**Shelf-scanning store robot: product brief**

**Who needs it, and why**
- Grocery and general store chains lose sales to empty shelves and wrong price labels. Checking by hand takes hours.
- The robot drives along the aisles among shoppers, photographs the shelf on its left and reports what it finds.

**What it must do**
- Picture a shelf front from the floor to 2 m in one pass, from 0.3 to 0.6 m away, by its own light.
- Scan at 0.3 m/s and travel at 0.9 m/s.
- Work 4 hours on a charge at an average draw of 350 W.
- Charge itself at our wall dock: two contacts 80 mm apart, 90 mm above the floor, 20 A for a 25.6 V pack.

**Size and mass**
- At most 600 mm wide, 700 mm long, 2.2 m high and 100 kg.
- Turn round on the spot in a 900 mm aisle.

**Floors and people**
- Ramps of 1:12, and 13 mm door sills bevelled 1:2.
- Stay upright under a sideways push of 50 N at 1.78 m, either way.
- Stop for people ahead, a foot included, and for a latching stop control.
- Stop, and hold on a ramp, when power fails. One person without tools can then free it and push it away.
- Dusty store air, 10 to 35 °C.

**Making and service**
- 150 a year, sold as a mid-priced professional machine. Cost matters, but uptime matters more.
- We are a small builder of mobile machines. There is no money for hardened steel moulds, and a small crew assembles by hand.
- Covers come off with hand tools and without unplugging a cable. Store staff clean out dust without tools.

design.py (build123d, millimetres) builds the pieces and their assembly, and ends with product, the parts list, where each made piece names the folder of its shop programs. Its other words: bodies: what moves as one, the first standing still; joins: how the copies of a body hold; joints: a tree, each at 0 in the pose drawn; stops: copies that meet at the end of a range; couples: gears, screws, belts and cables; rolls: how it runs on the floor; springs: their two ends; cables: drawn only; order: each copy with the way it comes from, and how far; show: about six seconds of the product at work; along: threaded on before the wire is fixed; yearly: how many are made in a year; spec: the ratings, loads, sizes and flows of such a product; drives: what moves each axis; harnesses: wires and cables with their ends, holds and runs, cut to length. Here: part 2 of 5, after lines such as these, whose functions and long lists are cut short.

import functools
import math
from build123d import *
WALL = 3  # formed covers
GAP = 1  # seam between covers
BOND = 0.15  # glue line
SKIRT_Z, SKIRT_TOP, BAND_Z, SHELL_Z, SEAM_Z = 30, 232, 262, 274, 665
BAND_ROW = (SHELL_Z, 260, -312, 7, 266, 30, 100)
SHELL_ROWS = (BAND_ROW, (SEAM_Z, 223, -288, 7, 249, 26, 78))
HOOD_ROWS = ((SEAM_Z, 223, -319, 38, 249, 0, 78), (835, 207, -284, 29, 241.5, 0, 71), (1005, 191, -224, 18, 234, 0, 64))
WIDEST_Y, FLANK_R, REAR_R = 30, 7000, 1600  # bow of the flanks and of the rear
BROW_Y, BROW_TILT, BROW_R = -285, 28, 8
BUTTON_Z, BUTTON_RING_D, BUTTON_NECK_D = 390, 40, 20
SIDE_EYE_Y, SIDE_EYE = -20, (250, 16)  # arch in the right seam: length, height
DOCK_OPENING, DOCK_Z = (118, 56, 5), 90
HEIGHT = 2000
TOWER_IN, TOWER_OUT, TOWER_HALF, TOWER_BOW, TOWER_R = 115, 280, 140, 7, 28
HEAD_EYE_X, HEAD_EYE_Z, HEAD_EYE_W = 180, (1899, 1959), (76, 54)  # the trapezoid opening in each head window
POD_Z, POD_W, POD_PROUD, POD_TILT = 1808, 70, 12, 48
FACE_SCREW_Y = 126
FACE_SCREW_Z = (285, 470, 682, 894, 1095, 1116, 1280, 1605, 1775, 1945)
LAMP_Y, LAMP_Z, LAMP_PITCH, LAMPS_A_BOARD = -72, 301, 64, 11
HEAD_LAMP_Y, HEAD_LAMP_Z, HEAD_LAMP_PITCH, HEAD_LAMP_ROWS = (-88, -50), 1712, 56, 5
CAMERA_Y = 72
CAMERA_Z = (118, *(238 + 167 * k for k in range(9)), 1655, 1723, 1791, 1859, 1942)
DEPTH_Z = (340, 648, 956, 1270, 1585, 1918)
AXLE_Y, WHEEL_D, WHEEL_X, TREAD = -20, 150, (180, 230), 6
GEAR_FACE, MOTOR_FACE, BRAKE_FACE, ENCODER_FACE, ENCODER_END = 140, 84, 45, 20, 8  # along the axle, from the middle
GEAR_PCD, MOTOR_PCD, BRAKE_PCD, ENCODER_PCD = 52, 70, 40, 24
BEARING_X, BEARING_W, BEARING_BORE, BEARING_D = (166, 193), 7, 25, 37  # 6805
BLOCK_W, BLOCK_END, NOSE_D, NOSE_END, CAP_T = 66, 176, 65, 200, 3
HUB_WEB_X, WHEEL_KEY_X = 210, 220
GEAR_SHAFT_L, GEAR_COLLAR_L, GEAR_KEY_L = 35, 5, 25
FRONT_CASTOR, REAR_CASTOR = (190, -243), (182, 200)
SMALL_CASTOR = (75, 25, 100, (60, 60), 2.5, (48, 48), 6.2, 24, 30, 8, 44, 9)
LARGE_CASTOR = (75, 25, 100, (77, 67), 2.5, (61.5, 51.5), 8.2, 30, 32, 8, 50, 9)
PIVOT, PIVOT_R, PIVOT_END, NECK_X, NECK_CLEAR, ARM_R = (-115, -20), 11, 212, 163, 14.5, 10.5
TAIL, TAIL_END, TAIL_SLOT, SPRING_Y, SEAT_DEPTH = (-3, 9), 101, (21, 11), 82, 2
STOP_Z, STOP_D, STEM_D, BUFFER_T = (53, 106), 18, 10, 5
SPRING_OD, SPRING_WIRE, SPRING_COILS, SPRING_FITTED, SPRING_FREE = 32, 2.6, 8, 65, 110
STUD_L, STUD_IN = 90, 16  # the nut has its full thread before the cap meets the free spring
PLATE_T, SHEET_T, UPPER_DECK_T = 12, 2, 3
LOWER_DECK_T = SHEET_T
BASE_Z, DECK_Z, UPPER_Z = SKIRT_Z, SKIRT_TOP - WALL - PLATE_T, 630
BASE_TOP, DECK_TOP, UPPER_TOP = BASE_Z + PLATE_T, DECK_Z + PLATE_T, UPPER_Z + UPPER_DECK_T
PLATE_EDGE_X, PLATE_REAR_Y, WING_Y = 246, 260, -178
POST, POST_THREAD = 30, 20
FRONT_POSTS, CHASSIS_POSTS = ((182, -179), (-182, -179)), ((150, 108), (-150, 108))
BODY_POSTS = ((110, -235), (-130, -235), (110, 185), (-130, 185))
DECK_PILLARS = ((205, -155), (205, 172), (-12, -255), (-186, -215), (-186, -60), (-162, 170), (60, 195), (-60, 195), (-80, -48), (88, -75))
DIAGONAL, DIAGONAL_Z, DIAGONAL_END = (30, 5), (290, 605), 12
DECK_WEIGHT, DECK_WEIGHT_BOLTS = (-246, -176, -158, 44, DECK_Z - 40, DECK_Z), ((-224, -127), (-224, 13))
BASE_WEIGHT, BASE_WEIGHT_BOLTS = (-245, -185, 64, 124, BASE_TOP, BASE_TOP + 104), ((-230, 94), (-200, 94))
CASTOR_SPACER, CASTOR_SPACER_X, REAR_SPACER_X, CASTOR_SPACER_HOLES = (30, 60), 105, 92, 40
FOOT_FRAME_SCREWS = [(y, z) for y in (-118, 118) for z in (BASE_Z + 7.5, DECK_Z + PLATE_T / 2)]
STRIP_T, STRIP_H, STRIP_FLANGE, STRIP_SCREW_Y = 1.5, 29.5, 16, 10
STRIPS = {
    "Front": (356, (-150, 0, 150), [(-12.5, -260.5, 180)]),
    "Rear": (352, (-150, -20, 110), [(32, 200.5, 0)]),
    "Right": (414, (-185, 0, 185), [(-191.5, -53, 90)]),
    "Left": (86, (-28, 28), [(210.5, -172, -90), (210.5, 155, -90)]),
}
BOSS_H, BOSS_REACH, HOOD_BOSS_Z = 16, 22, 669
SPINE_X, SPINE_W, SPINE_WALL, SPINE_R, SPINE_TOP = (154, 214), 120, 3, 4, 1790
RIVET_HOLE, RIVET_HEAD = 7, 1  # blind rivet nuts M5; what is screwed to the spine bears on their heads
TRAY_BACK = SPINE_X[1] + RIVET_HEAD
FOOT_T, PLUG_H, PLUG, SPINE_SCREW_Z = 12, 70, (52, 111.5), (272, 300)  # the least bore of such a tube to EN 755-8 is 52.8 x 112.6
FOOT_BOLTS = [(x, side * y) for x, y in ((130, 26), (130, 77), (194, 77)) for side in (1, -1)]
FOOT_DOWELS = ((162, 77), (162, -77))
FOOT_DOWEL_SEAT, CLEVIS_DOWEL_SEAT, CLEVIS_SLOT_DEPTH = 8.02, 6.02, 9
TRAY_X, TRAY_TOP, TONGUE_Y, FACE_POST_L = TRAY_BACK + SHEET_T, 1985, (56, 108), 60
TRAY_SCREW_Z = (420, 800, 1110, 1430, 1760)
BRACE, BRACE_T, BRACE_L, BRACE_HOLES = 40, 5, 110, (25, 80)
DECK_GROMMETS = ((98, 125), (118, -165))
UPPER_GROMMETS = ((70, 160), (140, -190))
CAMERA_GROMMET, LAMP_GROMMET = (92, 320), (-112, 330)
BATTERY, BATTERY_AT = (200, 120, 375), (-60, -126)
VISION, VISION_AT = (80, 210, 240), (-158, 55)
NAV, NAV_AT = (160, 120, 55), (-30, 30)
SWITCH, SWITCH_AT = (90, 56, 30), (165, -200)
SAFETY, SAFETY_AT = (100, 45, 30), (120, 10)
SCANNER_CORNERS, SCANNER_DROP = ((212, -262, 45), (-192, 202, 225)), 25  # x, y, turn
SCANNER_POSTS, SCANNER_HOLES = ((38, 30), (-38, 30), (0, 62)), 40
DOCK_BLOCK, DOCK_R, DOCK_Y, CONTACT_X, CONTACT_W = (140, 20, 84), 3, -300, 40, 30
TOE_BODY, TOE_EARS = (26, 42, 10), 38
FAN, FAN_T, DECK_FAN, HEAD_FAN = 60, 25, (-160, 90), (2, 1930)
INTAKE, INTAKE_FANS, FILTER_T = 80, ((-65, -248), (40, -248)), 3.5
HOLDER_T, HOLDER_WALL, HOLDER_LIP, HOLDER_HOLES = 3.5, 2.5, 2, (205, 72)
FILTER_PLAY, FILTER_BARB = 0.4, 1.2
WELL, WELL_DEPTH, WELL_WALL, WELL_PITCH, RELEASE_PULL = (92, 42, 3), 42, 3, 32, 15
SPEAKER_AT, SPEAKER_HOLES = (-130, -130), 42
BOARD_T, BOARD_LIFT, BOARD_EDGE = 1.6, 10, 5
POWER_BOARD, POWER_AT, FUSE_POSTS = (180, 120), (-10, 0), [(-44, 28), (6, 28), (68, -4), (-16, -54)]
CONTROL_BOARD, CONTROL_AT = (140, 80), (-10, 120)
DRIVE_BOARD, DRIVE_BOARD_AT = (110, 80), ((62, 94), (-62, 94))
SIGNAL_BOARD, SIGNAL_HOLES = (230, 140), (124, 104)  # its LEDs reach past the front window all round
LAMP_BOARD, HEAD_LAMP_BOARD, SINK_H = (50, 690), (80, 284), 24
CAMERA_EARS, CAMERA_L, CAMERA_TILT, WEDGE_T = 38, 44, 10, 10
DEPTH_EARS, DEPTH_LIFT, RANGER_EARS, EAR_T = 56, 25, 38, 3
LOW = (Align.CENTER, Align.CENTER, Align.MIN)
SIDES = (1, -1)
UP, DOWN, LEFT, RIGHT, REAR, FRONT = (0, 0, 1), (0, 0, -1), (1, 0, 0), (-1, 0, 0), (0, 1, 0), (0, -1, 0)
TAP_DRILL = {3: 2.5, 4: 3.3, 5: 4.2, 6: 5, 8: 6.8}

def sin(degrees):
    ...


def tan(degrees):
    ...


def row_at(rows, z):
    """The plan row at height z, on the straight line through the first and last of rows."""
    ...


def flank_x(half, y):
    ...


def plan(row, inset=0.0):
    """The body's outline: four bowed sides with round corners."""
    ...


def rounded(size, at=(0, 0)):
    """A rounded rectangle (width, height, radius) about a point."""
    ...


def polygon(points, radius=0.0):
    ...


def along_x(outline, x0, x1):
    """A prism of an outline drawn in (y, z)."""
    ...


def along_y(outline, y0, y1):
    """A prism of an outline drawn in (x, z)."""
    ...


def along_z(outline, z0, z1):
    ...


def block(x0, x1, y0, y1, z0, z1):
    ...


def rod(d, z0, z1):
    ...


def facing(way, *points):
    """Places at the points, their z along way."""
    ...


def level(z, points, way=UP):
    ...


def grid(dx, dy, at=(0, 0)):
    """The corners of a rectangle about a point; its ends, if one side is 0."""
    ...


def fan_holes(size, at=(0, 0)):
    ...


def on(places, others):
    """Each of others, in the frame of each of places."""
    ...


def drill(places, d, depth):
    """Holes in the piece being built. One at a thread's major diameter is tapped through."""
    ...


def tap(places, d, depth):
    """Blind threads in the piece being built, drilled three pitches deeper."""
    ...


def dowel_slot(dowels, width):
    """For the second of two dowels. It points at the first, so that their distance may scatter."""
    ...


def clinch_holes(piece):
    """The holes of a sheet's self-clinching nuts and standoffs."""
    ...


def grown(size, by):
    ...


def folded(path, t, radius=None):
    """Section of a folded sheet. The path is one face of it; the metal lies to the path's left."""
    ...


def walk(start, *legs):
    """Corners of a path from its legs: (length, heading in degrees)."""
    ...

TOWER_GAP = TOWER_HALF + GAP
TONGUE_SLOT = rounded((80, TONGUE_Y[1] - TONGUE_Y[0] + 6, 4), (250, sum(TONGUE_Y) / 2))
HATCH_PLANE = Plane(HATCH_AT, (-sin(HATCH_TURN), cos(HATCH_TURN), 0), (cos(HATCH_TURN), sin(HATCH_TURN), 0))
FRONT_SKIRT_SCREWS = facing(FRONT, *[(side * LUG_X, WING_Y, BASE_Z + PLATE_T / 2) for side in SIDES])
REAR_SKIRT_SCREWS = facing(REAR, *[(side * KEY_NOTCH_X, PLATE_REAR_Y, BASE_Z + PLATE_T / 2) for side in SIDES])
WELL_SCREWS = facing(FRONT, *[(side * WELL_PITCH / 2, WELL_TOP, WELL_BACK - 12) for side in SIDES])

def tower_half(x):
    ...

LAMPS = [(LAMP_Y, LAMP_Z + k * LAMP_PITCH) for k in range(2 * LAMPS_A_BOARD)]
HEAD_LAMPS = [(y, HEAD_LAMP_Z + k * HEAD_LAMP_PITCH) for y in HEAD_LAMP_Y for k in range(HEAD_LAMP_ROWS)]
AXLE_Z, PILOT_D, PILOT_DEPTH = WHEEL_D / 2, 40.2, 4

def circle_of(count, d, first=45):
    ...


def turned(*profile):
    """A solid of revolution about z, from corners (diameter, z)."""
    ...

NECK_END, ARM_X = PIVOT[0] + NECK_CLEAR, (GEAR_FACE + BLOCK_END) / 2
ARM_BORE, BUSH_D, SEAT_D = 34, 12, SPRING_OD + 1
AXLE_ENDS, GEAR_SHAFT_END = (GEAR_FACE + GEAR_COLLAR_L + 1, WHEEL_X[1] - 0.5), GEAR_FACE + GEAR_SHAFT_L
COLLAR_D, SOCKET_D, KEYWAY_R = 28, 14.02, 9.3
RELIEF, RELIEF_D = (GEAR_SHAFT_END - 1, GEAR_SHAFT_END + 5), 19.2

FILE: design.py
SEAT_K6, WHEEL_SEAT_D, WHEEL_STEP = BEARING_BORE + 0.008, 19.98, HUB_WEB_X - 2


def make_axle():
    """A keyed socket for the gearbox's shaft, whose keyway runs out in a groove; a seat 25 k6; and the wheel's keyed end."""
    start, end = AXLE_ENDS
    with BuildPart() as axle:
        socket = [(0, RELIEF[1]), (RELIEF_D, RELIEF[1]), (RELIEF_D, RELIEF[0]), (SOCKET_D, RELIEF[0]), (SOCKET_D, start + 0.5), (15, start)]
        collar = [(COLLAR_D - 1, start), (COLLAR_D, start + 0.5), (COLLAR_D, BEARING_X[0])]
        seats = [(SEAT_K6, BEARING_X[0]), (SEAT_K6, WHEEL_STEP - 1), (BEARING_BORE - 2, WHEEL_STEP), (WHEEL_SEAT_D, WHEEL_STEP), (WHEEL_SEAT_D, end - 1), (18, end)]
        add(turned(*socket, *collar, *seats, (0, end)))
        add(block(-2.5, 2.5, 0, KEYWAY_R, start, RELIEF[0]), mode=Mode.SUBTRACT)
        with BuildSketch(Plane.XZ.offset(-6.5)):  # DIN 6885 A 6 x 6 x 14
            with Locations((0, WHEEL_KEY_X)):
                SlotOverall(14, 6, rotation=90)
        extrude(amount=-6, mode=Mode.SUBTRACT)
        tap([Pos(0, 0, end)], 8, 16)
    return axle.part


# A spacer: outside, bore, length.
BETWEEN_BEARINGS = BEARING_X[1] - BEARING_X[0] - BEARING_W
INNER_SPACER, OUTER_SPACER = (COLLAR_D, BEARING_BORE + 0.1, BETWEEN_BEARINGS), (BEARING_D - 0.1, ARM_BORE, BETWEEN_BEARINGS)
WHEEL_SPACER = (*INNER_SPACER[:2], HUB_WEB_X - NOSE_END)


def tube(outside, bore, z0, z1):
    with BuildPart() as ring:
        add(rod(outside, z0, z1))
        add(rod(bore, z0, z1), mode=Mode.SUBTRACT)
    return ring.part


def make_spacer(outside, bore, length):
    return tube(outside, bore, 0, length)


HUB_D, HUB_RIM = WHEEL_D - 2 * TREAD, 6


def make_wheel_hub():
    inner, outer = WHEEL_X
    dish = HUB_D - 2 * HUB_RIM
    with BuildPart() as hub:
        add(turned((20, outer), (20, HUB_WEB_X + 0.5), (21, HUB_WEB_X), (dish, HUB_WEB_X), (dish, inner), (HUB_D, inner), (HUB_D, outer)))
        add(block(-3, 3, 0, 12.8, HUB_WEB_X, outer), mode=Mode.SUBTRACT)
        drill(level(outer, circle_of(6, 84, 0)), 25, outer - HUB_WEB_X)
    return hub.part


def make_tyre():
    """A crowned polyurethane tread, about its middle plane."""
    half = (WHEEL_X[1] - WHEEL_X[0]) / 2
    with BuildPart() as tyre:
        with BuildSketch(Plane.XZ) as section:
            add(polygon([(HUB_D / 2, -half), (WHEEL_D / 2 - 0.6, -half), (WHEEL_D / 2, 0), (WHEEL_D / 2 - 0.6, half), (HUB_D / 2, half)]))
            fillet(section.vertices().group_by(Axis.X)[1], 3)
        revolve(axis=Axis.Z)
    return tyre.part


def key_shape(size, length, floor, middle):
    with BuildPart() as key:
        with BuildSketch(Plane.XZ.offset(-floor)):
            with Locations((0, middle)):
                SlotOverall(length, size, rotation=90)
        extrude(amount=-size)
    return key.part


def make_wheel_key():
    return key_shape(6, 14, 6.5, WHEEL_KEY_X)


def make_gearbox_case():
    with BuildPart() as case:
        add([along_z(rounded((60, 60, 4)), MOTOR_FACE, MOTOR_FACE + 14), rod(59, MOTOR_FACE, GEAR_FACE), rod(39.98, GEAR_FACE, GEAR_FACE + 3)])
        add([rod(22, MOTOR_FACE, MOTOR_FACE + 20), rod(42, MOTOR_FACE + 20, GEAR_FACE - 10), rod(17.1, MOTOR_FACE, GEAR_FACE + 3)], mode=Mode.SUBTRACT)
        drill(level(GEAR_FACE, circle_of(4, GEAR_PCD)), 5, 10)
        drill(level(MOTOR_FACE, circle_of(4, MOTOR_PCD), DOWN), 4, 10)
    return case.part


def make_gearbox_output():
    with BuildPart() as carrier:
        add([rod(41.8, MOTOR_FACE + 20.2, GEAR_FACE - 10.2), rod(17, GEAR_FACE - 11, GEAR_FACE + GEAR_COLLAR_L), rod(14, GEAR_FACE, GEAR_SHAFT_END)])
        add(key_shape(5, GEAR_KEY_L, 4, GEAR_FACE + (GEAR_COLLAR_L + GEAR_SHAFT_L) / 2))
    return carrier.part


def make_gearbox_input():
    """The sun shaft's hub, with a flat in its bore."""
    with BuildPart() as hub:
        add(tube(21.8, 8, MOTOR_FACE + 3, MOTOR_FACE + 20))
        add(block(-4, 4, 3, 5, MOTOR_FACE + 3, MOTOR_FACE + 20))
    return hub.part


def make_motor_stator():
    with BuildPart() as stator:
        add([along_z(rounded((60, 60, 4)), MOTOR_FACE - 5, MOTOR_FACE), rod(58, BRAKE_FACE, MOTOR_FACE), rod(21.98, MOTOR_FACE, MOTOR_FACE + 2)])
        add(block(-9, 9, 20, 33, BRAKE_FACE + 12, BRAKE_FACE + 24))  # lead outlet
        add([rod(31, BRAKE_FACE + 5, MOTOR_FACE - 6), rod(8.1, BRAKE_FACE, MOTOR_FACE + 2)], mode=Mode.SUBTRACT)
        drill(level(MOTOR_FACE, circle_of(4, MOTOR_PCD)), 4.5, 5)
        drill(level(BRAKE_FACE, circle_of(3, BRAKE_PCD, 30), DOWN), 3, 7)
    return stator.part


def make_motor_rotor():
    with BuildPart() as rotor:
        add([rod(30, BRAKE_FACE + 5.2, MOTOR_FACE - 6.2), rod(8, BRAKE_FACE + 0.5, MOTOR_FACE + 18), rod(6, ENCODER_END + 3, BRAKE_FACE + 1)])
        add(block(-3, 3, 2.5, 3, 0, BRAKE_FACE), mode=Mode.SUBTRACT)  # flat for brake and encoder
        add(block(-4, 4, 3, 4, MOTOR_FACE + 3, MOTOR_FACE + 20), mode=Mode.SUBTRACT)
    return rotor.part


LEVER_X, LEVER_R, LEVER_W, ABUTMENT = BRAKE_FACE - 7, 44, 8, 28
LEVER_SWING = round(math.degrees(RELEASE_PULL / LEVER_R))


def make_brake_case():
    """With a slot for the release lever, and an abutment for its cable on either side."""
    with BuildPart() as case:
        add(rod(46, ENCODER_FACE, BRAKE_FACE))
        add(along_z(polygon([(12, 19), (ABUTMENT, LEVER_R - 6), (ABUTMENT, LEVER_R + 6), (-ABUTMENT, LEVER_R + 6), (-ABUTMENT, LEVER_R - 6), (-12, 19)]), BRAKE_FACE - 3, BRAKE_FACE - 1))
        with Locations(*[(side * (ABUTMENT - 1), LEVER_R, LEVER_X) for side in SIDES]):
            Box(2, 12, 12)
        drill(facing(LEFT, (ABUTMENT, LEVER_R, LEVER_X)), 3.2, 2 * ABUTMENT)
        ends = [Vector(side * LEVER_W / 2, r).rotate(Axis.Z, -side * LEVER_SWING) for side, r in ((1, 12), (1, 30), (-1, 30), (-1, 12))]
        add(along_z(polygon(ends), LEVER_X - 1.1, LEVER_X + 1.1), mode=Mode.SUBTRACT)
        add([rod(33, BRAKE_FACE - 4.4, BRAKE_FACE), rod(12, ENCODER_FACE, BRAKE_FACE)], mode=Mode.SUBTRACT)
        drill(level(BRAKE_FACE, circle_of(3, BRAKE_PCD, 30)), 3.2, BRAKE_FACE)
        drill(level(ENCODER_FACE, grid(ENCODER_PCD, 0), DOWN), 3, 6)
    return case.part


def make_brake_lever():
    """Turned either way, it lifts the armature on ball ramps; the brake's springs bring it back."""
    with BuildPart() as lever:
        add(along_z(rounded((LEVER_W, LEVER_R - 10, 2), (0, LEVER_R / 2 + 9)), LEVER_X - 1, LEVER_X + 1))
    return lever.part


def shaft_disc(d, z0, z1):
    with BuildPart() as disc:
        add(tube(d, 6, z0, z1))
        add(block(-3, 3, 2.5, 3.5, z0, z1))
    return disc.part


def make_brake_disc():
    return shaft_disc(32, BRAKE_FACE - 4.2, BRAKE_FACE - 0.2)


def make_encoder_case():
    with BuildPart() as case:
        add([rod(32, ENCODER_END, ENCODER_FACE), block(-10, 10, 0, 26, ENCODER_END, ENCODER_FACE - 3)])
        add(rod(18, ENCODER_END + 2, ENCODER_FACE), mode=Mode.SUBTRACT)
        drill(level(ENCODER_FACE, grid(ENCODER_PCD, 0)), 3.2, ENCODER_FACE)
    return case.part


def make_encoder_disc():
    return shaft_disc(17, ENCODER_END + 4, ENCODER_FACE - 2)


def make_bearing_inner():
    return tube(28.8, BEARING_BORE, 0, BEARING_W)


def make_bearing_outer():
    return tube(BEARING_D, 29.2, 0, BEARING_W)


# ================================================================ castors and suspension
def make_castor_plate(castor):
    _, _, _, plate, t, holes, hole, _, _, axle, race, race_h = castor
    floor = 2 * t + race_h + 0.2
    with BuildPart() as top:
        add(along_z(rounded((*plate, 2.5 * t)), -t, 0))
        drill(level(0, grid(*holes)), hole, t)
        upper_race = [(0.72 * race, -t), (0.92 * race, -t - 0.48 * race_h), (axle + 2, -t - 0.48 * race_h)]
        add(turned((0, -t), *upper_race, (axle + 2, -floor), (1.6 * axle + 2, -floor), (1.2 * axle, -floor - 2), (0, -floor - 2)))
    return top.part


def castor_axle(castor):
    return Location((-castor[7], 0, castor[0] / 2 - castor[2]), (90, 0, 0))


def make_castor_fork(castor):
    d, _, high, _, t, _, _, trail, hub, axle, race, race_h = castor
    top = -t - race_h
    with BuildPart() as fork:
        with BuildSketch(Plane.YZ):
            with Locations((0, top - high)):
                RectangleRounded(hub + 2 * t, 2 * high, 2.5 * t)
                RectangleRounded(hub, 2 * high - 2 * t, 1.5 * t, mode=Mode.SUBTRACT)
        extrude(amount=2 * d, both=True)
        with BuildSketch(Plane.XZ):
            add(polygon([(race / 2, top), (-race / 2, top), (-trail - 1.25 * axle, d / 2 - high + 2), (axle - trail, d / 2 - high - 0.8 * axle), (race / 2, top - race_h)]))
            with Locations((-trail, d / 2 - high)):
                Circle(1.35 * axle)
        extrude(amount=d, both=True, mode=Mode.INTERSECT)
        add(turned((0, top), (race, top), (0.92 * race, top + race_h / 2), (0, top + race_h / 2)))
        add(rod(axle + 2.2, top - race_h, 0), mode=Mode.SUBTRACT)
        with Locations(castor_axle(castor)):
            Cylinder(axle / 2, hub + 2 * t + 1.6 * axle)
        for side in SIDES:  # bolt head and nut
            with BuildSketch(Plane((-trail, side * (hub / 2 + t), d / 2 - high), (1, 0, 0), (0, side, 0))):
                RegularPolygon(0.8 * axle, 6, major_radius=False)
            extrude(amount=0.65 * axle)
    return fork.part


def make_castor_wheel(castor):
    d, tread, *_, hub, axle, _, _ = castor
    with BuildPart() as wheel:
        with Locations(castor_axle(castor)):
            Cylinder(d / 2, tread)
            fillet(wheel.edges().filter_by(GeomType.CIRCLE), 0.16 * tread)
            with Locations((0, 0, tread / 2), (0, 0, -tread / 2)):
                Cylinder(0.33 * d, 0.6 * tread, mode=Mode.SUBTRACT)
            Cylinder(0.9 * axle + 2, hub - 0.4)
            Cylinder(axle / 2 + 0.1, 2 * hub, mode=Mode.SUBTRACT)
    return wheel.part


CASTOR_SPACERS = level(BASE_TOP, grid(2 * CASTOR_SPACER_X, 0, (0, FRONT_CASTOR[1])))
BEAM_Z = SMALL_CASTOR[2]
BEAM_BOLTS = grid(2 * CASTOR_SPACER_X, CASTOR_SPACER_HOLES, (0, FRONT_CASTOR[1]))
FRONT_CASTORS = level(BEAM_Z, grid(2 * FRONT_CASTOR[0], 0, (0, FRONT_CASTOR[1])))


def make_castor_beam():
    """Carries both front castors and, on two ears, the front posts; it is cut back round the dock block"""
    x, y = FRONT_CASTOR
    inner, end = FRONT_POSTS[0][0] - POST / 2 - 2, FRONT_POSTS[0][1] + POST / 2 + 2
    half = [(74, y - 20), (87, y - 33), (x + 33, y - 33), (x + 33, y + 33), (inner + POST + 4, end), (inner, end), (inner, y + 33)]
    with BuildPart() as beam:
        add(along_z(polygon(half + [(-x, y) for x, y in half[::-1]], 5), BEAM_Z, BEAM_Z + PLATE_T))
        drill(level(BEAM_Z + PLATE_T, BEAM_BOLTS) + on(FRONT_CASTORS, level(PLATE_T, grid(*SMALL_CASTOR[5]))), 6, PLATE_T)
        drill(level(BEAM_Z + PLATE_T, FRONT_POSTS), 9, PLATE_T)
    return beam.part


def make_castor_spacer():
    high = BEAM_Z - BASE_TOP
    with BuildPart() as spacer:
        Box(*CASTOR_SPACER, high, align=LOW)
        drill(level(high, grid(0, CASTOR_SPACER_HOLES)), 6.6, high)
    return spacer.part


REAR_SPACERS = level(BASE_TOP, grid(2 * REAR_SPACER_X, 0, (0, REAR_CASTOR[1])))
REAR_BEAM_Z = LARGE_CASTOR[2]
REAR_BEAM_BOLTS = grid(2 * REAR_SPACER_X, CASTOR_SPACER_HOLES, (0, REAR_CASTOR[1]))
REAR_CASTORS = level(REAR_BEAM_Z, grid(2 * REAR_CASTOR[0], 0, (0, REAR_CASTOR[1])))


def make_rear_beam():
    """Carries both rear castors"""
    x, y = REAR_CASTOR
    quarter = [(x - 70, CASTOR_SPACER[1] / 2), (x - 38, 43), (x + 38, 43)]
    half = quarter + [(u, -v) for u, v in quarter[::-1]]
    with BuildPart() as beam:
        add(along_z(Pos(0, y) * polygon(half + [(-u, -v) for u, v in half], 12), REAR_BEAM_Z, REAR_BEAM_Z + PLATE_T))
        drill(level(REAR_BEAM_Z + PLATE_T, REAR_BEAM_BOLTS), 6, PLATE_T)
        drill(on(REAR_CASTORS, level(PLATE_T, grid(*LARGE_CASTOR[5][::-1]))), 8, PLATE_T)
    return beam.part


# A clevis is built about the pivot, which is its x axis; the right one is turned over.
PIVOT_Y, PIVOT_Z = AXLE_Y + PIVOT[0], AXLE_Z + PIVOT[1]
CLEVISES = [Pos(0, PIVOT_Y, PIVOT_Z) * Rot(0, turn, 0) for turn in (0, 180)]
SHOULDER_D, SHOULDER_L, BUSH_FLANGE = 10, 50, 1
JAWS = (BLOCK_END - BUSH_FLANGE - 0.1, PIVOT_END + BUSH_FLANGE + 0.1)
CLEVIS_X, CLEVIS_Y, CLEVIS_WEB, CLEVIS_HALF = (NECK_X - 1, JAWS[0] + SHOULDER_L - 0.2), (-26, 11), 12, PIVOT_Z - BASE_TOP
CLEVIS_BOLTS, CLEVIS_DOWELS = (grid(apart, 0, (sum(JAWS) / 2, CLEVIS_Y[0] + CLEVIS_WEB / 2)) for apart in (48, 22))


def clevis_gap():
    return rounded((JAWS[1] - JAWS[0], 60, 5.5), (sum(JAWS) / 2, CLEVIS_Y[0] + CLEVIS_WEB + 30))


def make_clevis():
    """One piece, so that the shoulder screw's seat 10 H7 and its thread are cut in line"""
    with BuildPart() as clevis:
        add(block(*CLEVIS_X, *CLEVIS_Y, -CLEVIS_HALF, CLEVIS_HALF))
        add(along_z(clevis_gap(), -CLEVIS_HALF, CLEVIS_HALF), mode=Mode.SUBTRACT)
        chamfer(clevis.edges().filter_by(Axis.Z).group_by(Axis.Y)[-1], 1)
        drill(level(CLEVIS_HALF, CLEVIS_BOLTS), 6.6, 2 * CLEVIS_HALF)
        drill(level(CLEVIS_HALF, CLEVIS_DOWELS[:1]), CLEVIS_DOWEL_SEAT, 2 * CLEVIS_HALF)
        for z in (-CLEVIS_HALF, CLEVIS_HALF - CLEVIS_SLOT_DEPTH):  # either face may lie on the base plate
            add(along_z(dowel_slot(CLEVIS_DOWELS, CLEVIS_DOWEL_SEAT), z, z + CLEVIS_SLOT_DEPTH), mode=Mode.SUBTRACT)
        with Locations(*facing(LEFT, (CLEVIS_X[1], 0, 0))):
            CounterSinkHole(SHOULDER_D / 2, SHOULDER_D / 2 + 0.5, CLEVIS_X[1] - JAWS[1], 90)
        drill(facing(LEFT, (JAWS[0], 0, 0)), 8, JAWS[0] - CLEVIS_X[0])
    return clevis.part


def make_pivot_screw():
    with BuildPart() as screw:
        add([rod(16, SHOULDER_L, SHOULDER_L + 7), rod(SHOULDER_D - 0.02, 0, SHOULDER_L), rod(6.25, -2.8, 0), rod(8, -13, -2.8)])
        add(hexagon(5, SHOULDER_L + 2.8, SHOULDER_L + 7), mode=Mode.SUBTRACT)
    return screw.part


def make_pivot_bush():
    bore = SHOULDER_D + 0.04
    with BuildPart() as bush:
        add(turned((bore, -9), (BUSH_D, -9), (BUSH_D, 0), (18, 0), (18, BUSH_FLANGE), (bore, BUSH_FLANGE)))
    return bush.part


SPRING_Z = AXLE_Z + TAIL[1] - SEAT_DEPTH
SPRING_TOP = SPRING_Z + SPRING_FITTED
POST_SHOULDER, POST_TOP, CAP_ENDS = STOP_Z[0] - BUFFER_T, SPRING_TOP - 15, (STOP_Z[1] + BUFFER_T, SPRING_TOP + 4)
POST_FOOT_D, CAP_BORE = 24, STEM_D + 0.2
CAP_SPIGOT = SPRING_OD - 2 * SPRING_WIRE - 1
CAP_OUTSIDE = [(STOP_D, CAP_ENDS[0]), (STOP_D, SPRING_TOP - 5), (CAP_SPIGOT - 2, SPRING_TOP - 5), (CAP_SPIGOT, SPRING_TOP - 4), (CAP_SPIGOT, SPRING_TOP), (SEAT_D, SPRING_TOP)]


def make_spring_post():
    """Its foot carries the drive arm's lower buffer; on a level floor the arm floats between the two"""
    with BuildPart() as post:
        add(turned((0, BASE_TOP), (POST_FOOT_D, BASE_TOP), (POST_FOOT_D, POST_SHOULDER), (STEM_D, POST_SHOULDER), (STEM_D, POST_TOP - 0.5), (STEM_D - 1, POST_TOP), (0, POST_TOP)))
        tap([Pos(0, 0, POST_TOP), *facing(DOWN, (0, 0, BASE_TOP))], 6, 18)
    return post.part


def make_spring_cap():
    """Its flange preloads the spring, and its sleeve carries the drive arm's upper buffer"""
    low, top = CAP_ENDS
    with BuildPart() as cap:
        add(turned((CAP_BORE, low), *CAP_OUTSIDE, (SEAT_D, top), (6.6, top), (6.6, POST_TOP), (CAP_BORE, POST_TOP)))
    return cap.part


def make_drive_spring():
    return tube(SPRING_OD, SPRING_OD - 2 * SPRING_WIRE, 0, SPRING_FITTED)


def make_spring_stud():
    return make_dowel(6, STUD_L)


def make_buffer():
    return tube(STOP_D, CAP_BORE, 0, BUFFER_T)


# ================================================================ brackets
# A bracket's path lies in (y, z); it stands on z = 0, or is screwed to the spine, and looks toward +y.
LOOK_DOWN = 35
FRONT_BRACKET = walk((191, 0), (35, 0), (94.5, 90 - BROW_TILT), (189, 107))
SIDE_BRACKET = walk((134, 0), (35, 0), (72, 90 - LOOK_DOWN))
SLOT_BRACKET = walk((131, 0), (35, 0), (188, 90), (75, 90 - LOOK_DOWN))
REAR_KNEE = 36 * sin(60)
REAR_BRACKET = walk((205, 0), (25, 0), (36, 60), (158 - REAR_KNEE, 90), (54, 135), (UPPER_Z - BAND_Z - 158 - 54 * sin(135), 90), (34, 180))
HEAD_BRACKET = walk((SPINE_W / 2 + RIVET_HEAD + SHEET_T, 1715), (180, 90), (52, 30), (30, 90), (33, 90 - LOOK_DOWN))
POD_BRACKET = walk((SHEET_T, 1748), (34, 90), (63, 90 - POD_TILT))


def on_leg(path, leg, along):
    """A place on the looking side of a bracket's leg, y along the leg."""
    (y0, z0), (y1, z1) = path[leg : leg + 2]
    way = Vector(0, y1 - y0, z1 - z0).normalized()
    return Plane(Vector(0, y0, z0) + way * along, RIGHT, Vector(RIGHT).cross(way)).location


def board_holes(size):
    """In the corners, or between the signal board's LEDs; the power board has more, where fuses and plugs are pushed in."""
    if size == SIGNAL_BOARD:
        return grid(*SIGNAL_HOLES)
    return grid(size[0] - 2 * BOARD_EDGE, size[1] - 2 * BOARD_EDGE) + (FUSE_POSTS if size == POWER_BOARD else [])


def foot_holes(path, apart, along=14):
    return on([on_leg(path, 0, along)], level(0, grid(apart, 0)))


FRONT_FEET, SIDE_FEET, SLOT_FEET, REAR_FEET = foot_holes(FRONT_BRACKET, 120), foot_holes(SIDE_BRACKET, 44), foot_holes(SLOT_BRACKET, 44), foot_holes(REAR_BRACKET, 120, 11)
HEAD_FEET = on([on_leg(HEAD_BRACKET, 0, 36)], level(0, grid(26, 44)))
REAR_TOP_SCREWS = on([on_leg(REAR_BRACKET, 5, 20)], level(0, grid(50, 0)))
POD_FEET = foot_holes(POD_BRACKET, 30)
BROW_SEAT, SIDE_SEAT, SLOT_SEAT = on_leg(FRONT_BRACKET, 1, 82), on_leg(SIDE_BRACKET, 1, 62), on_leg(SLOT_BRACKET, 2, 64.5)
HEAD_SEAT, RANGER_SEAT, POD_SEAT = on_leg(HEAD_BRACKET, 3, 23), on_leg(HEAD_BRACKET, 2, 14), on_leg(POD_BRACKET, 1, 53)
FRONT_SIGNAL_SEAT, REAR_SIGNAL_SEAT = on_leg(FRONT_BRACKET, 2, 125), on_leg(REAR_BRACKET, 4, 70)
STOP_SEAT = on_leg(REAR_BRACKET, 2, BUTTON_Z - BAND_Z - REAR_KNEE)
PLUG_WAY = Face(Wire.make_circle(11 / 2))  # behind an obstacle camera

FRONT_BRACKET_AT = Pos(0, 0, UPPER_TOP) * Rot(0, 0, 180)
SIDE_BRACKET_AT = Pos(0, SIDE_EYE_Y, UPPER_TOP) * Rot(0, 0, 90)
SLOT_BRACKET_AT = Pos(0, 0, UPPER_TOP)
REAR_BRACKET_AT = Pos(0, 0, BAND_Z)
HEAD_BRACKETS = [Pos(HEAD_EYE_X, 0) * Rot(0, 0, turn) for turn in (180, 0)]
POD_BRACKET_AT = Pos(SPINE_X[0] - RIVET_HEAD, 0) * Rot(0, 0, 90)

FLIP = Rot(180, 0, 0)


def bracket(piece, path, width, feet, windows=(), hole=4.5, outline=None):
    with BuildPart() as sheet:
        add(along_x(folded(path, SHEET_T), -width / 2, width / 2))
        if outline:
            add(along_y(outline, 0, 400), mode=Mode.INTERSECT)
        drill(feet, hole, SHEET_T)
        if piece in CLINCHED:
            clinch_holes(piece)
        for seat, window in windows:
            add(seat * along_z(window, -SHEET_T, 0), mode=Mode.SUBTRACT)
    return sheet.part


def make_front_bracket():
    return bracket("Front bracket", FRONT_BRACKET, 154, FRONT_FEET, [(FRONT_SIGNAL_SEAT, rounded((100, 60, 10))), (BROW_SEAT, PLUG_WAY)])


def make_side_bracket():
    return bracket("Side bracket", SIDE_BRACKET, 66, SIDE_FEET, [(SIDE_SEAT, PLUG_WAY)])


def make_slot_bracket():
    return bracket("Slot bracket", SLOT_BRACKET, 80, SLOT_FEET, [(SLOT_SEAT, PLUG_WAY)])


def make_rear_bracket():
    """Screwed to both decks, so that it bears a blow on the stop button."""
    windows = [(REAR_SIGNAL_SEAT, rounded((60, 60, 10))), (STOP_SEAT, Face(Wire.make_circle(19.2 / 2)))]
    half = [(80, -5), (80, 318), (40, 358), (40, 380)]
    return bracket("Rear bracket", REAR_BRACKET, 154, REAR_FEET, windows, outline=polygon(half + [(-x, z) for x, z in half[::-1]]))


def make_head_bracket():
    return bracket("Head bracket", HEAD_BRACKET, 66, HEAD_FEET, [(HEAD_SEAT, PLUG_WAY)], hole=5.5)


def make_pod_bracket():
    return bracket("Pod bracket", POD_BRACKET, 66, POD_FEET, [(POD_SEAT, PLUG_WAY)], hole=5.5)


# ================================================================ chassis and frame
BATTERY_Z = BASE_TOP + SHEET_T
TRAY_NOTCH = (BATTERY_AT[0] - BATTERY[0] / 2, PIVOT_Y + CLEVIS_Y[0] - 3)  # the battery tray is cut back beside the right drive arm
TRAY_BOLTS = [(x, y) for x, y in grid(BATTERY[0] + 12, 90, BATTERY_AT) if x > TRAY_NOTCH[0] or y < TRAY_NOTCH[1]]
STRAP_BOLTS = grid(BATTERY[0] + 34, 0, BATTERY_AT)
DOCK_BOLTS = grid(110, 0, (0, DOCK_Y + DOCK_BLOCK[1] / 2))
PIVOT_BOLTS, PIVOT_DOWELS = ([(side * x, PIVOT_Y + y) for side in SIDES for x, y in points] for points in (CLEVIS_BOLTS, CLEVIS_DOWELS))
SPRING_POSTS = grid(2 * ARM_X, 0, (0, AXLE_Y + SPRING_Y))
SCANNERS = [Pos(x, y) * Rot(0, 0, turn) for x, y, turn in SCANNER_CORNERS]
WELL_AT = HATCH_PLANE.location
SAFETY_SEAT = Pos(*SAFETY_AT, BAND_Z) * Rot(0, 0, 90)
INTAKE_SEATS = [Pos(*at, BAND_Z) for at in INTAKE_FANS]
HOLDER_AT = Pos((Vector(INTAKE_FANS[0]) + Vector(INTAKE_FANS[1])) / 2) * Pos(0, 0, BAND_Z - LOWER_DECK_T)
HOLDER_SCREWS = on([HOLDER_AT], level(0, grid(*HOLDER_HOLES), DOWN))
TOE_SEAT = Plane((0, DOCK_Y, DOCK_Z), UP, FRONT).location
DRIVE_BOARDS = [Pos(x, y, BASE_TOP) for x, y in DRIVE_BOARD_AT]
POWER_SEAT, CONTROL_SEAT = Pos(*POWER_AT, BAND_Z), Pos(*CONTROL_AT, BAND_Z)
VISION_SEAT, NAV_SEAT, SWITCH_SEAT = Pos(*VISION_AT, BAND_Z), Pos(*NAV_AT, UPPER_TOP) * Rot(0, 0, 90), Pos(*SWITCH_AT, BAND_Z) * Rot(0, 0, 90)


def flange_holes(size):
    """Of a box with a mounting flange at each end of its length."""
    return grid(size[0] + 14, size[1] - 30)


def strip_places(end):
    return [Pos(x, y, DECK_TOP) * Rot(0, 0, turn) for x, y, turn in STRIPS[end][2]]


def strip_holes(end):
    return level(STRIP_T, [(x, STRIP_SCREW_Y) for x in STRIPS[end][1]])


STRIP_SCREWS = [at for end in STRIPS for at in on(strip_places(end), strip_holes(end))]


def make_base_plate():
    """Cut away under the drives, which sink into it when a wheel follows a dip."""
    notch, edge, bridge = WHEEL_X[0] - 3, PLATE_EDGE_X, ENCODER_FACE - 3
    drive = [(edge, -80), (notch, -80), (notch, -38), (bridge, -38), (bridge, 39), (notch, 39), (notch, 80), (edge, 80)]
    half = [(123, -302), (123, WING_Y), (edge, WING_Y), *((x, AXLE_Y + y) for x, y in drive), (edge, 128), (130, 128), (111, 147), (111, PLATE_REAR_Y)]
    with BuildPart() as plate:
        add(along_z(polygon(half + [(-x, y) for x, y in half[::-1]], 5), BASE_Z, BASE_TOP))
        drill(level(BASE_TOP, CHASSIS_POSTS + BASE_WEIGHT_BOLTS), 9, PLATE_T)
        drill(level(BASE_TOP, SPRING_POSTS + BEAM_BOLTS + REAR_BEAM_BOLTS), 6.6, PLATE_T)
        drill(level(BASE_TOP, PIVOT_BOLTS), 6, PLATE_T)
        drill(level(BASE_TOP, PIVOT_DOWELS), 5.98, PLATE_T)
        drill(level(BASE_TOP, DOCK_BOLTS), 5.5, PLATE_T)
        drill(level(BASE_TOP, TRAY_BOLTS), 5, PLATE_T)
        drill(on(DRIVE_BOARDS, level(0, board_holes(DRIVE_BOARD))), 3, PLATE_T)
        tap(facing(LEFT, *[(PLATE_EDGE_X, y, z) for y, z in FOOT_FRAME_SCREWS if z < DECK_Z]), 4, 10)
        tap(FRONT_SKIRT_SCREWS + REAR_SKIRT_SCREWS, 5, 16)
    return plate.part


def make_main_deck():
    with BuildPart() as deck:
        with BuildSketch(Plane.XY.offset(DECK_Z)):
            add(plan(BAND_ROW, 11))
            Rectangle(2 * PLATE_EDGE_X, 800, mode=Mode.INTERSECT)
            add(rounded((BATTERY[0] + 8, BATTERY[1] + 8, 6), BATTERY_AT), mode=Mode.SUBTRACT)
            add([at * rounded((58, 116, 5), (0, -29)) for at in SCANNERS], mode=Mode.SUBTRACT)
            add(TONGUE_SLOT, mode=Mode.SUBTRACT)
            add(rounded((180, 170, 20), (-25, 55)), mode=Mode.SUBTRACT)  # saves weight
            with Locations(*INTAKE_FANS):
                Circle(32, mode=Mode.SUBTRACT)
            with Locations(*DECK_GROMMETS):
                Circle(17, mode=Mode.SUBTRACT)
        extrude(amount=PLATE_T)
        drill(level(DECK_TOP, FRONT_POSTS + CHASSIS_POSTS + BODY_POSTS + DECK_WEIGHT_BOLTS), 9, PLATE_T)
        drill(level(DECK_TOP, FOOT_BOLTS), 8, PLATE_T)
        drill(level(DECK_TOP, FOOT_DOWELS), 7.98, PLATE_T)
        drill(level(DECK_TOP, DECK_PILLARS) + on(SCANNERS, level(DECK_TOP, SCANNER_POSTS)), 5, PLATE_T)
        drill(on([WELL_AT], WELL_SCREWS) + on(STRIP_SCREWS, [Pos(0, 0, -STRIP_T)]), 4, PLATE_T)
        tap(facing(LEFT, *[(PLATE_EDGE_X, y, z) for y, z in FOOT_FRAME_SCREWS if z > DECK_Z]), 4, 10)
    return deck.part


def make_deck_weight():
    """Hangs under the main deck, clear of the right tyre at its highest"""
    with BuildPart() as weight:
        add(block(*DECK_WEIGHT))
        tap(level(DECK_Z, DECK_WEIGHT_BOLTS), 8, 16)
    return weight.part


def make_base_weight():
    """Stands on the base plate between the right wheel and the rear castor's swing"""
    with BuildPart() as weight:
        add(block(*BASE_WEIGHT))
        tap(level(BASE_TOP, BASE_WEIGHT_BOLTS, DOWN), 8, 16)
    return weight.part


def deck_outline(row, inset, beside_spine=SPINE_X[0] - 2):
    with BuildSketch() as outline:
        add(plan(row, inset))
        add([rounded((200, 2 * TOWER_GAP, 6), (beside_spine + 100, 0)), rounded((200, SPINE_W + 4, 5), (SPINE_X[0] + 98, 0))], mode=Mode.SUBTRACT)
    return outline.sketch.face()


def make_lower_deck():
    """It closes round the spine, so that the intake fans' air can only leave by way of the tower."""
    with BuildPart() as deck:
        with BuildSketch(Plane.XY.offset(BAND_Z - LOWER_DECK_T)):
            add(deck_outline(BAND_ROW, 2, TRAY_BACK - 5))
            add(rounded((BATTERY[0] + 4, BATTERY[1] + 4, 5), BATTERY_AT), mode=Mode.SUBTRACT)
            add([rounded((POST + 2, POST + 2, 2), at) for at in BODY_POSTS], mode=Mode.SUBTRACT)
            with Locations(*SCANNERS):
                Circle(24, mode=Mode.SUBTRACT)
            with Locations(*INTAKE_FANS):
                Circle(INTAKE / 2 - 2, mode=Mode.SUBTRACT)
            with Locations(*DECK_GROMMETS):
                Circle(15, mode=Mode.SUBTRACT)
        extrude(amount=LOWER_DECK_T)
        drill(level(BAND_Z, DECK_PILLARS), 5.5, LOWER_DECK_T)
        clinch_holes("Lower deck")
    return deck.part


def side_boss_at(rows, side, y, z):
    turn = math.degrees((y - WIDEST_Y) / FLANK_R)
    return Pos(side * flank_x(row_at(rows, z)[1], y), y, z) * Rot(0, 0, turn if side > 0 else 180 - turn) * Pos(-WALL - BOND - BOSS_REACH, 0)


def rear_boss_at(rows, x, z):
    return Pos(x, row_at(rows, z)[4] - x**2 / (2 * REAR_R), z) * Rot(0, 0, 90 - math.degrees(x / REAR_R)) * Pos(-WALL - BOND - BOSS_REACH, 0)


SHELL_SIDE_BOSSES = [side_boss_at(SHELL_ROWS, side, -235, UPPER_TOP) for side in SIDES]
SHELL_REAR_BOSSES = [rear_boss_at(SHELL_ROWS, side * 65, UPPER_TOP) for side in SIDES]
HOOD_SIDE_BOSSES = [side_boss_at(HOOD_ROWS, side, -180, HOOD_BOSS_Z) for side in SIDES]
HOOD_REAR_BOSSES = [rear_boss_at(HOOD_ROWS, side * 122, HOOD_BOSS_Z) for side in SIDES]
STUD_HOLES = [(at.position.X, at.position.Y) for at in HOOD_SIDE_BOSSES + HOOD_REAR_BOSSES]
SIDE_LEAN, REAR_LEAN = (math.degrees(math.atan((SHELL_ROWS[0][k] - SHELL_ROWS[1][k]) / (SEAM_Z - SHELL_Z))) for k in (1, 4))


def make_upper_deck():
    with BuildPart() as deck:
        add(along_z(deck_outline(row_at(SHELL_ROWS, UPPER_TOP), 9), UPPER_Z, UPPER_TOP))
        for d, points in ((56, [DECK_FAN]), (46, [SPEAKER_AT]), (30, UPPER_GROMMETS), (16, STUD_HOLES), (9, BODY_POSTS)):
            drill(level(UPPER_TOP, points), d, UPPER_DECK_T)
        drill(on(on([REAR_BRACKET_AT], REAR_TOP_SCREWS), [FLIP]), 4.5, UPPER_DECK_T)
        clinch_holes("Upper deck")
    return deck.part


BOSS_W, BOSS_BACK = 30, 10


def cover_boss(lean, hole=5.5):
    with BuildPart() as boss:
        add(along_y(polygon([(-BOSS_BACK, 0), (BOSS_REACH, 0), (BOSS_REACH - BOSS_H * tan(lean), BOSS_H), (-BOSS_BACK, BOSS_H)]), -BOSS_W / 2, BOSS_W / 2))
        drill([Pos(0, 0, BOSS_H)], hole, BOSS_H)
    return boss.part


def make_side_boss():
    return cover_boss(SIDE_LEAN)


def make_rear_boss():
    return cover_boss(REAR_LEAN)


SLOT_LIP = 12.8  # underside of the lips, from the middle


def post_section():
    """A slotted 30 x 30 profile with a core for M8."""
    half = [(15.5, 4), (SLOT_LIP, 4), (SLOT_LIP, 8.25), (10.2, 8.25), (6.3, 4.3)]
    with BuildSketch() as section:
        RectangleRounded(POST, POST, 2)
        with PolarLocations(0, 4):
            add(polygon(half + [(x, -y) for x, y in half[::-1]]), mode=Mode.SUBTRACT)
        Circle(TAP_DRILL[8] / 2, mode=Mode.SUBTRACT)
    return section.sketch.face()


def frame_post(length):
    with BuildPart() as post:
        add(along_z(post_section(), 0, length))
        drill([Pos(0, 0, length), FLIP], 8, POST_THREAD)
    return post.part


def make_chassis_post():
    return frame_post(DECK_Z - BASE_TOP)


def make_front_post():
    return frame_post(DECK_Z - BEAM_Z - PLATE_T)


def make_body_post():
    return frame_post(UPPER_Z - DECK_TOP)


DIAGONAL_WAY = Vector(BODY_POSTS[0][0] - BODY_POSTS[1][0], 0, DIAGONAL_Z[1] - DIAGONAL_Z[0])
DIAGONAL_HOLES = grid(DIAGONAL_WAY.length, 0)


def make_frame_diagonal():
    """Braces two body posts, and through the upper deck the tower, against swaying sideways."""
    with BuildPart() as bar:
        Box(round(DIAGONAL_WAY.length) + 2 * DIAGONAL_END, *DIAGONAL, align=LOW)
        drill(level(0, DIAGONAL_HOLES, DOWN), 6.6, DIAGONAL[1])
    return bar.part


BATTERY_TRAY = walk((-BATTERY[1] / 2 - 4.5, 40), (40, -90), (BATTERY[1] + 9, 0), (40, 90))
STRAP_PAD = (30, 30, 4)  # 6 thick when free
STRAP_RISE = BATTERY_Z + BATTERY[2] + STRAP_PAD[2] - BAND_Z
BATTERY_STRAP = walk((-BATTERY[0] / 2 - 26, 0), (24, 0), (STRAP_RISE, 90), (BATTERY[0] + 4, 0), (STRAP_RISE, -90), (24, 0))
DOCK_TOP = BASE_TOP + DOCK_BLOCK[2]
DOCK_CONTACT = walk((DOCK_Y, DOCK_TOP - 62), (62, 90), (19, 0))
CONTACT_SCREW_Y = DOCK_Y + 12
CONTACT_SCREWS = level(DOCK_TOP, grid(2 * CONTACT_X, 0, (0, CONTACT_SCREW_Y)))


def make_battery_tray():
    with BuildPart() as tray:
        add(along_x(folded(BATTERY_TRAY, SHEET_T), -BATTERY[0] / 2 - 15, BATTERY[0] / 2 + 15))
        with Locations(Vector(TRAY_NOTCH) - Vector(BATTERY_AT)):
            Box(*BATTERY, align=(Align.MAX, Align.MIN, Align.MIN), mode=Mode.SUBTRACT)
        with Locations((16 - BATTERY[0] / 2, WING_Y - BATTERY_AT[1])):  # clear of the castor's swing
            Box(*BATTERY, align=(Align.MAX, Align.MAX, Align.MIN), mode=Mode.SUBTRACT)
        drill(level(SHEET_T, [(x - BATTERY_AT[0], y - BATTERY_AT[1]) for x, y in TRAY_BOLTS]), 5.5, SHEET_T)
    return tray.part


def make_battery_strap():
    with BuildPart() as strap:
        add(along_y(folded(BATTERY_STRAP, SHEET_T), -15, 15))
        drill(level(SHEET_T, [(x - BATTERY_AT[0], 0) for x, _ in STRAP_BOLTS]), 4.5, SHEET_T)
    return strap.part


def make_strap_pad():
    with BuildPart() as pad:
        Box(*STRAP_PAD, align=LOW)
    return pad.part


def make_dock_block():
    long, thick, high = DOCK_BLOCK
    with BuildPart() as carrier:
        add(along_x(rounded((thick, high, DOCK_R), (DOCK_Y + thick / 2, BASE_TOP + high / 2)), -long / 2, long / 2))
        tap(level(BASE_TOP, DOCK_BOLTS, DOWN), 5, 16)
        tap(ears([TOE_SEAT], TOE_EARS), 3, 10)
        drill([TOE_SEAT], 10, thick)  # for the toe sensor's lead
        add([at * turned((0, 0), (5, 0), (5, -12), (0, -13.5)) for at in CONTACT_SCREWS], mode=Mode.SUBTRACT)  # heat-set inserts M4
    return carrier.part


def make_dock_contact():
    with BuildPart() as contact:
        add(along_x(folded(DOCK_CONTACT, SHEET_T), -CONTACT_W / 2, CONTACT_W / 2))
        drill([Pos(0, CONTACT_SCREW_Y, DOCK_TOP + SHEET_T)], 4.5, SHEET_T)
    return contact.part


STRIP = walk((0, STRIP_H), (STRIP_H, -90), (STRIP_FLANGE, 0))
FILTER_Z = -HOLDER_T - FILTER_PLAY - FILTER_T  # under the lower deck
FILTER_WAY, FILTER_X = INTAKE / 2 + FILTER_PLAY, (INTAKE_FANS[1][0] - INTAKE_FANS[0][0]) / 2


def make_scanner_strip(end):
    """A matt black wall at the back of the open recess, behind the last beams. The front one is notched for the filters."""
    half, notch = STRIPS[end][0] / 2, FILTER_X + FILTER_WAY + HOLDER_WALL + GAP
    with BuildPart() as strip:
        add(along_x(folded(STRIP, STRIP_T), -half, half))
        drill(strip_holes(end), 4.5, STRIP_T)
        if end == "Front":
            floor = BAND_Z - LOWER_DECK_T + FILTER_Z - HOLDER_LIP - GAP - DECK_TOP
            add(along_y(rounded((2 * notch, STRIP_H, 1), (0, floor + STRIP_H / 2)), 0, STRIP_T), mode=Mode.SUBTRACT)
    return strip.part


def make_filter_holder():
    """Two drawer guides under the intake fans, above the scanners' plane. A filter slides in through the recess and clicks behind two barbs."""
    way, outside, low = FILTER_WAY, FILTER_WAY + HOLDER_WALL, FILTER_Z - HOLDER_LIP
    tip, root = way - FILTER_PLAY - FILTER_BARB, 16 - way
    arm = [(way, root), (way, 3 - way), (tip, FILTER_BARB - way), (tip, -way), (way + 0.6, -way - 5), (way + 1.6, -way - 5), (way + 1.6, root)]
    with BuildPart() as holder:
        with BuildSketch() as plate:
            RectangleRounded(2 * (FILTER_X + outside), 2 * outside, 0.5)
            with GridLocations(0, HOLDER_HOLES[1], 1, 2):
                SlotCenterToCenter(HOLDER_HOLES[0], 11)
        extrude(plate.sketch, -HOLDER_T)
        for x in (FILTER_X, -FILTER_X):
            add(along_z(rounded((2 * outside, outside - root, 0.5), (x, (outside + root) / 2)), low, -HOLDER_T))
            add([block(x - way, x + way, root, way, FILTER_Z, -HOLDER_T), block(x - way + 3, x + way - 3, root, way - 3, low, FILTER_Z)], mode=Mode.SUBTRACT)
            add([along_z(polygon([(x + side * u, v) for u, v in arm]), low, -HOLDER_T - 0.8) for side in SIDES])
            drill([Pos(x, 0)], INTAKE - 4, HOLDER_T)
            drill(level(0, fan_holes(INTAKE, (x, 0))), 9.5, HOLDER_T)  # room for the fan's clinch nuts
        drill(level(0, grid(*HOLDER_HOLES)), 3.4, HOLDER_T)
        drill([HOLDER_AT.inverse() * Pos(*DECK_PILLARS[2], HOLDER_AT.position.Z)], 12, HOLDER_T)
    return holder.part


def make_scanner_plate():
    half = [(27, -16), (48, 22), (48, 37), (10, 72)]
    with BuildPart() as plate:
        with BuildSketch():
            add(polygon(half + [(-x, y) for x, y in half[::-1]], 5))
        extrude(amount=UPPER_DECK_T)
        drill(level(UPPER_DECK_T, SCANNER_POSTS), 5.5, UPPER_DECK_T)
        drill(level(UPPER_DECK_T, grid(SCANNER_HOLES, 0)), 3.4, UPPER_DECK_T)
    return plate.part


# ================================================================ inside the tower
SPINE_Z = DECK_TOP + FOOT_T
PLUG_X = (SPINE_X[0] + SPINE_WALL, SPINE_X[0] + SPINE_WALL + PLUG[0])  # two rows of screws draw one wall of the spine flat onto the plug
FOOT_X, FOOT_HALF = (115, PLUG_X[1]), 92
SPINE_SCREWS = facing(RIGHT, *[(SPINE_X[0], y, z) for y in (-36, 36) for z in SPINE_SCREW_Z])
BRACE_X = SPINE_X[0] - RIVET_HEAD
BRACE_BOLTS = grid(0, BRACE_HOLES[1], (BRACE_X - BRACE_HOLES[0], 0))
BRACE_SCREWS = facing(RIGHT, *[(BRACE_X, y, UPPER_TOP + BRACE_HOLES[0]) for _, y in BRACE_BOLTS])


def on_tray(y, z):
    """A place on the optics tray, looking at the shelf, y upward."""
    return Plane((TRAY_X, y, z), REAR, LEFT).location


def lamp_holes(size):
    return [(side * (size[0] / 2 - 4.5), y) for side in SIDES for y in ((-288, 32, 288) if size == LAMP_BOARD else (-84, 84))]


LAMP_SOCKET, HEAD_LAMP_SOCKET = (-14, -96), (-25, -134)
TRAY_SCREWS = [on_tray(side * 20, z) for side in SIDES for z in TRAY_SCREW_Z]
LAMP_SEATS = [on_tray(*LAMPS[k * LAMPS_A_BOARD + LAMPS_A_BOARD // 2]) for k in range(2)]
HEAD_LAMP_SEAT = on_tray(sum(HEAD_LAMP_Y) / 2, HEAD_LAMPS[HEAD_LAMP_ROWS // 2][1])
DEPTH_SEATS = [on_tray(0, z) * Rot(0, 0, -90) for z in DEPTH_Z]
LAMP_SCREWS = [*on(LAMP_SEATS, level(0, lamp_holes(LAMP_BOARD))), *on([HEAD_LAMP_SEAT], level(0, lamp_holes(HEAD_LAMP_BOARD)))]
DEPTH_SCREWS = on(DEPTH_SEATS, level(0, grid(DEPTH_EARS, 0)))
LEVEL_CAMERAS = [on_tray(CAMERA_Y, z) * Rot(0, 0, -90) for z in CAMERA_Z[2:-2]]
# The two lowest cameras look down and the two highest up; a wedge's +x is away from where its camera leans.
WEDGES = [on_tray(CAMERA_Y, z) * Rot(0, 0, turn) * Pos(CAMERA_L * sin(CAMERA_TILT), 0) for heights, turn in ((CAMERA_Z[:2], 90), (CAMERA_Z[-2:], -90)) for z in heights]
WEDGE_TOP, WEDGE_SIZE, WEDGE_SCREWS = Pos(0, 0, WEDGE_T) * Rot(0, -CAMERA_TILT, 0), (50, 25), grid(16, 0)
FACE_POSTS = [on_tray(side * FACE_SCREW_Y, z) for z in FACE_SCREW_Z for side in SIDES]
HEAD_FAN_POSTS = facing(RIGHT, *[(TRAY_BACK, y, z) for y, z in fan_holes(FAN, HEAD_FAN)])
# The body's air passes these into the lamps' heat sinks, and out round the lenses.
AIR_WINDOWS = [
    *(rounded((22, 180, 6), (LAMP_Y - 2, seat.position.Z + up)) for seat in LAMP_SEATS for up in (-128, 160)),
    rounded((40, 120, 6), (HEAD_LAMP_SEAT.position.Y - 10, HEAD_LAMP_SEAT.position.Z)),
    *(rounded((44, 60, 6), (CAMERA_Y + 18, (low + high) / 2)) for low, high in zip(CAMERA_Z[5:9], CAMERA_Z[6:10])),
]
ON_SPINE = [Pos(0, 0, -SHEET_T - RIVET_HEAD)]
RIVET_NUTS = on(TRAY_SCREWS + on(HEAD_BRACKETS, HEAD_FEET) + on([POD_BRACKET_AT], POD_FEET), ON_SPINE) + on(BRACE_SCREWS, [Pos(0, 0, -RIVET_HEAD)])
TRAY = [(x, side * (tower_half(x) - WALL)) for x, side in ((176, -1), (TRAY_X, -1), (TRAY_X, 1), (176, 1))]


def plug_outline():
    return rounded((*PLUG, 5), (sum(PLUG_X) / 2, 0))


def make_tower_foot():
    with BuildPart() as foot:
        add(along_z(plug_outline(), SPINE_Z, SPINE_Z + PLUG_H))
        chamfer(foot.edges().group_by(Axis.Z)[-1], 1)
        add(block(*FOOT_X, -FOOT_HALF, FOOT_HALF, DECK_TOP, SPINE_Z))
        drill(level(SPINE_Z, FOOT_BOLTS), 9, FOOT_T)
        drill(level(SPINE_Z, FOOT_DOWELS[:1]), FOOT_DOWEL_SEAT, FOOT_T)
        add(along_z(dowel_slot(FOOT_DOWELS, FOOT_DOWEL_SEAT), DECK_TOP, SPINE_Z), mode=Mode.SUBTRACT)
        tap(on(SPINE_SCREWS, [Pos(0, 0, -SPINE_WALL)]), 8, 20)
    return foot.part


def make_spine():
    size, middle = (SPINE_X[1] - SPINE_X[0], SPINE_W, SPINE_R), (sum(SPINE_X) / 2, 0)
    with BuildPart() as spine:
        with BuildSketch(Plane.XY.offset(SPINE_Z)):
            add(rounded(size, middle))
            add(rounded(grown(size, -SPINE_WALL), middle), mode=Mode.SUBTRACT)
        extrude(amount=SPINE_TOP - SPINE_Z)
        drill(SPINE_SCREWS, 9, SPINE_WALL)
        drill(RIVET_NUTS, RIVET_HOLE, SPINE_WALL)
        drill(on(DEPTH_SCREWS + LAMP_SCREWS, ON_SPINE), 8.5, SPINE_WALL)  # room for the tray's clinch nuts
    return spine.part


def make_tower_brace():
    out, apart = BRACE_HOLES
    with BuildPart() as brace:
        add(along_y(polygon([(0, 0), (BRACE, 0), (BRACE, BRACE_T), (BRACE_T, BRACE_T), (BRACE_T, BRACE), (0, BRACE)]), -BRACE_L / 2, BRACE_L / 2))
        drill([*level(0, grid(0, apart, (out, 0)), DOWN), *facing(RIGHT, (0, apart / 2, out), (0, -apart / 2, out))], 5.5, BRACE_T)
    return brace.part


def make_optics_tray():
    low, neck = BAND_Z + GAP, 1850
    outline = [(-150, low), (TONGUE_Y[0], low), (TONGUE_Y[0], 95), (TONGUE_Y[1], 95), (TONGUE_Y[1], low), (150, low), (150, neck), (131, neck), (131, TRAY_TOP)]
    with BuildPart() as tray:
        add(along_z(folded(TRAY, SHEET_T), 0, HEIGHT))
        add(along_x(polygon([*outline, (-131, TRAY_TOP), (-131, neck), (-150, neck)]), 0, TOWER_OUT), mode=Mode.INTERSECT)
        add([along_x(window, TRAY_BACK, TRAY_X) for window in AIR_WINDOWS], mode=Mode.SUBTRACT)
        drill([on_tray(*CAMERA_GROMMET)], 30, SHEET_T)
        drill([on_tray(*LAMP_GROMMET)], 16, SHEET_T)
        drill(TRAY_SCREWS, 5.5, SHEET_T)
        drill(on(WEDGES, level(0, WEDGE_SCREWS)), 3.4, SHEET_T)
        drill(FACE_POSTS + HEAD_FAN_POSTS, 4.5, SHEET_T)
        clinch_holes("Optics tray")
    return tray.part


HEAD_FAN_X, SHROUD_T = TRAY_BACK - FACE_POST_L, 2
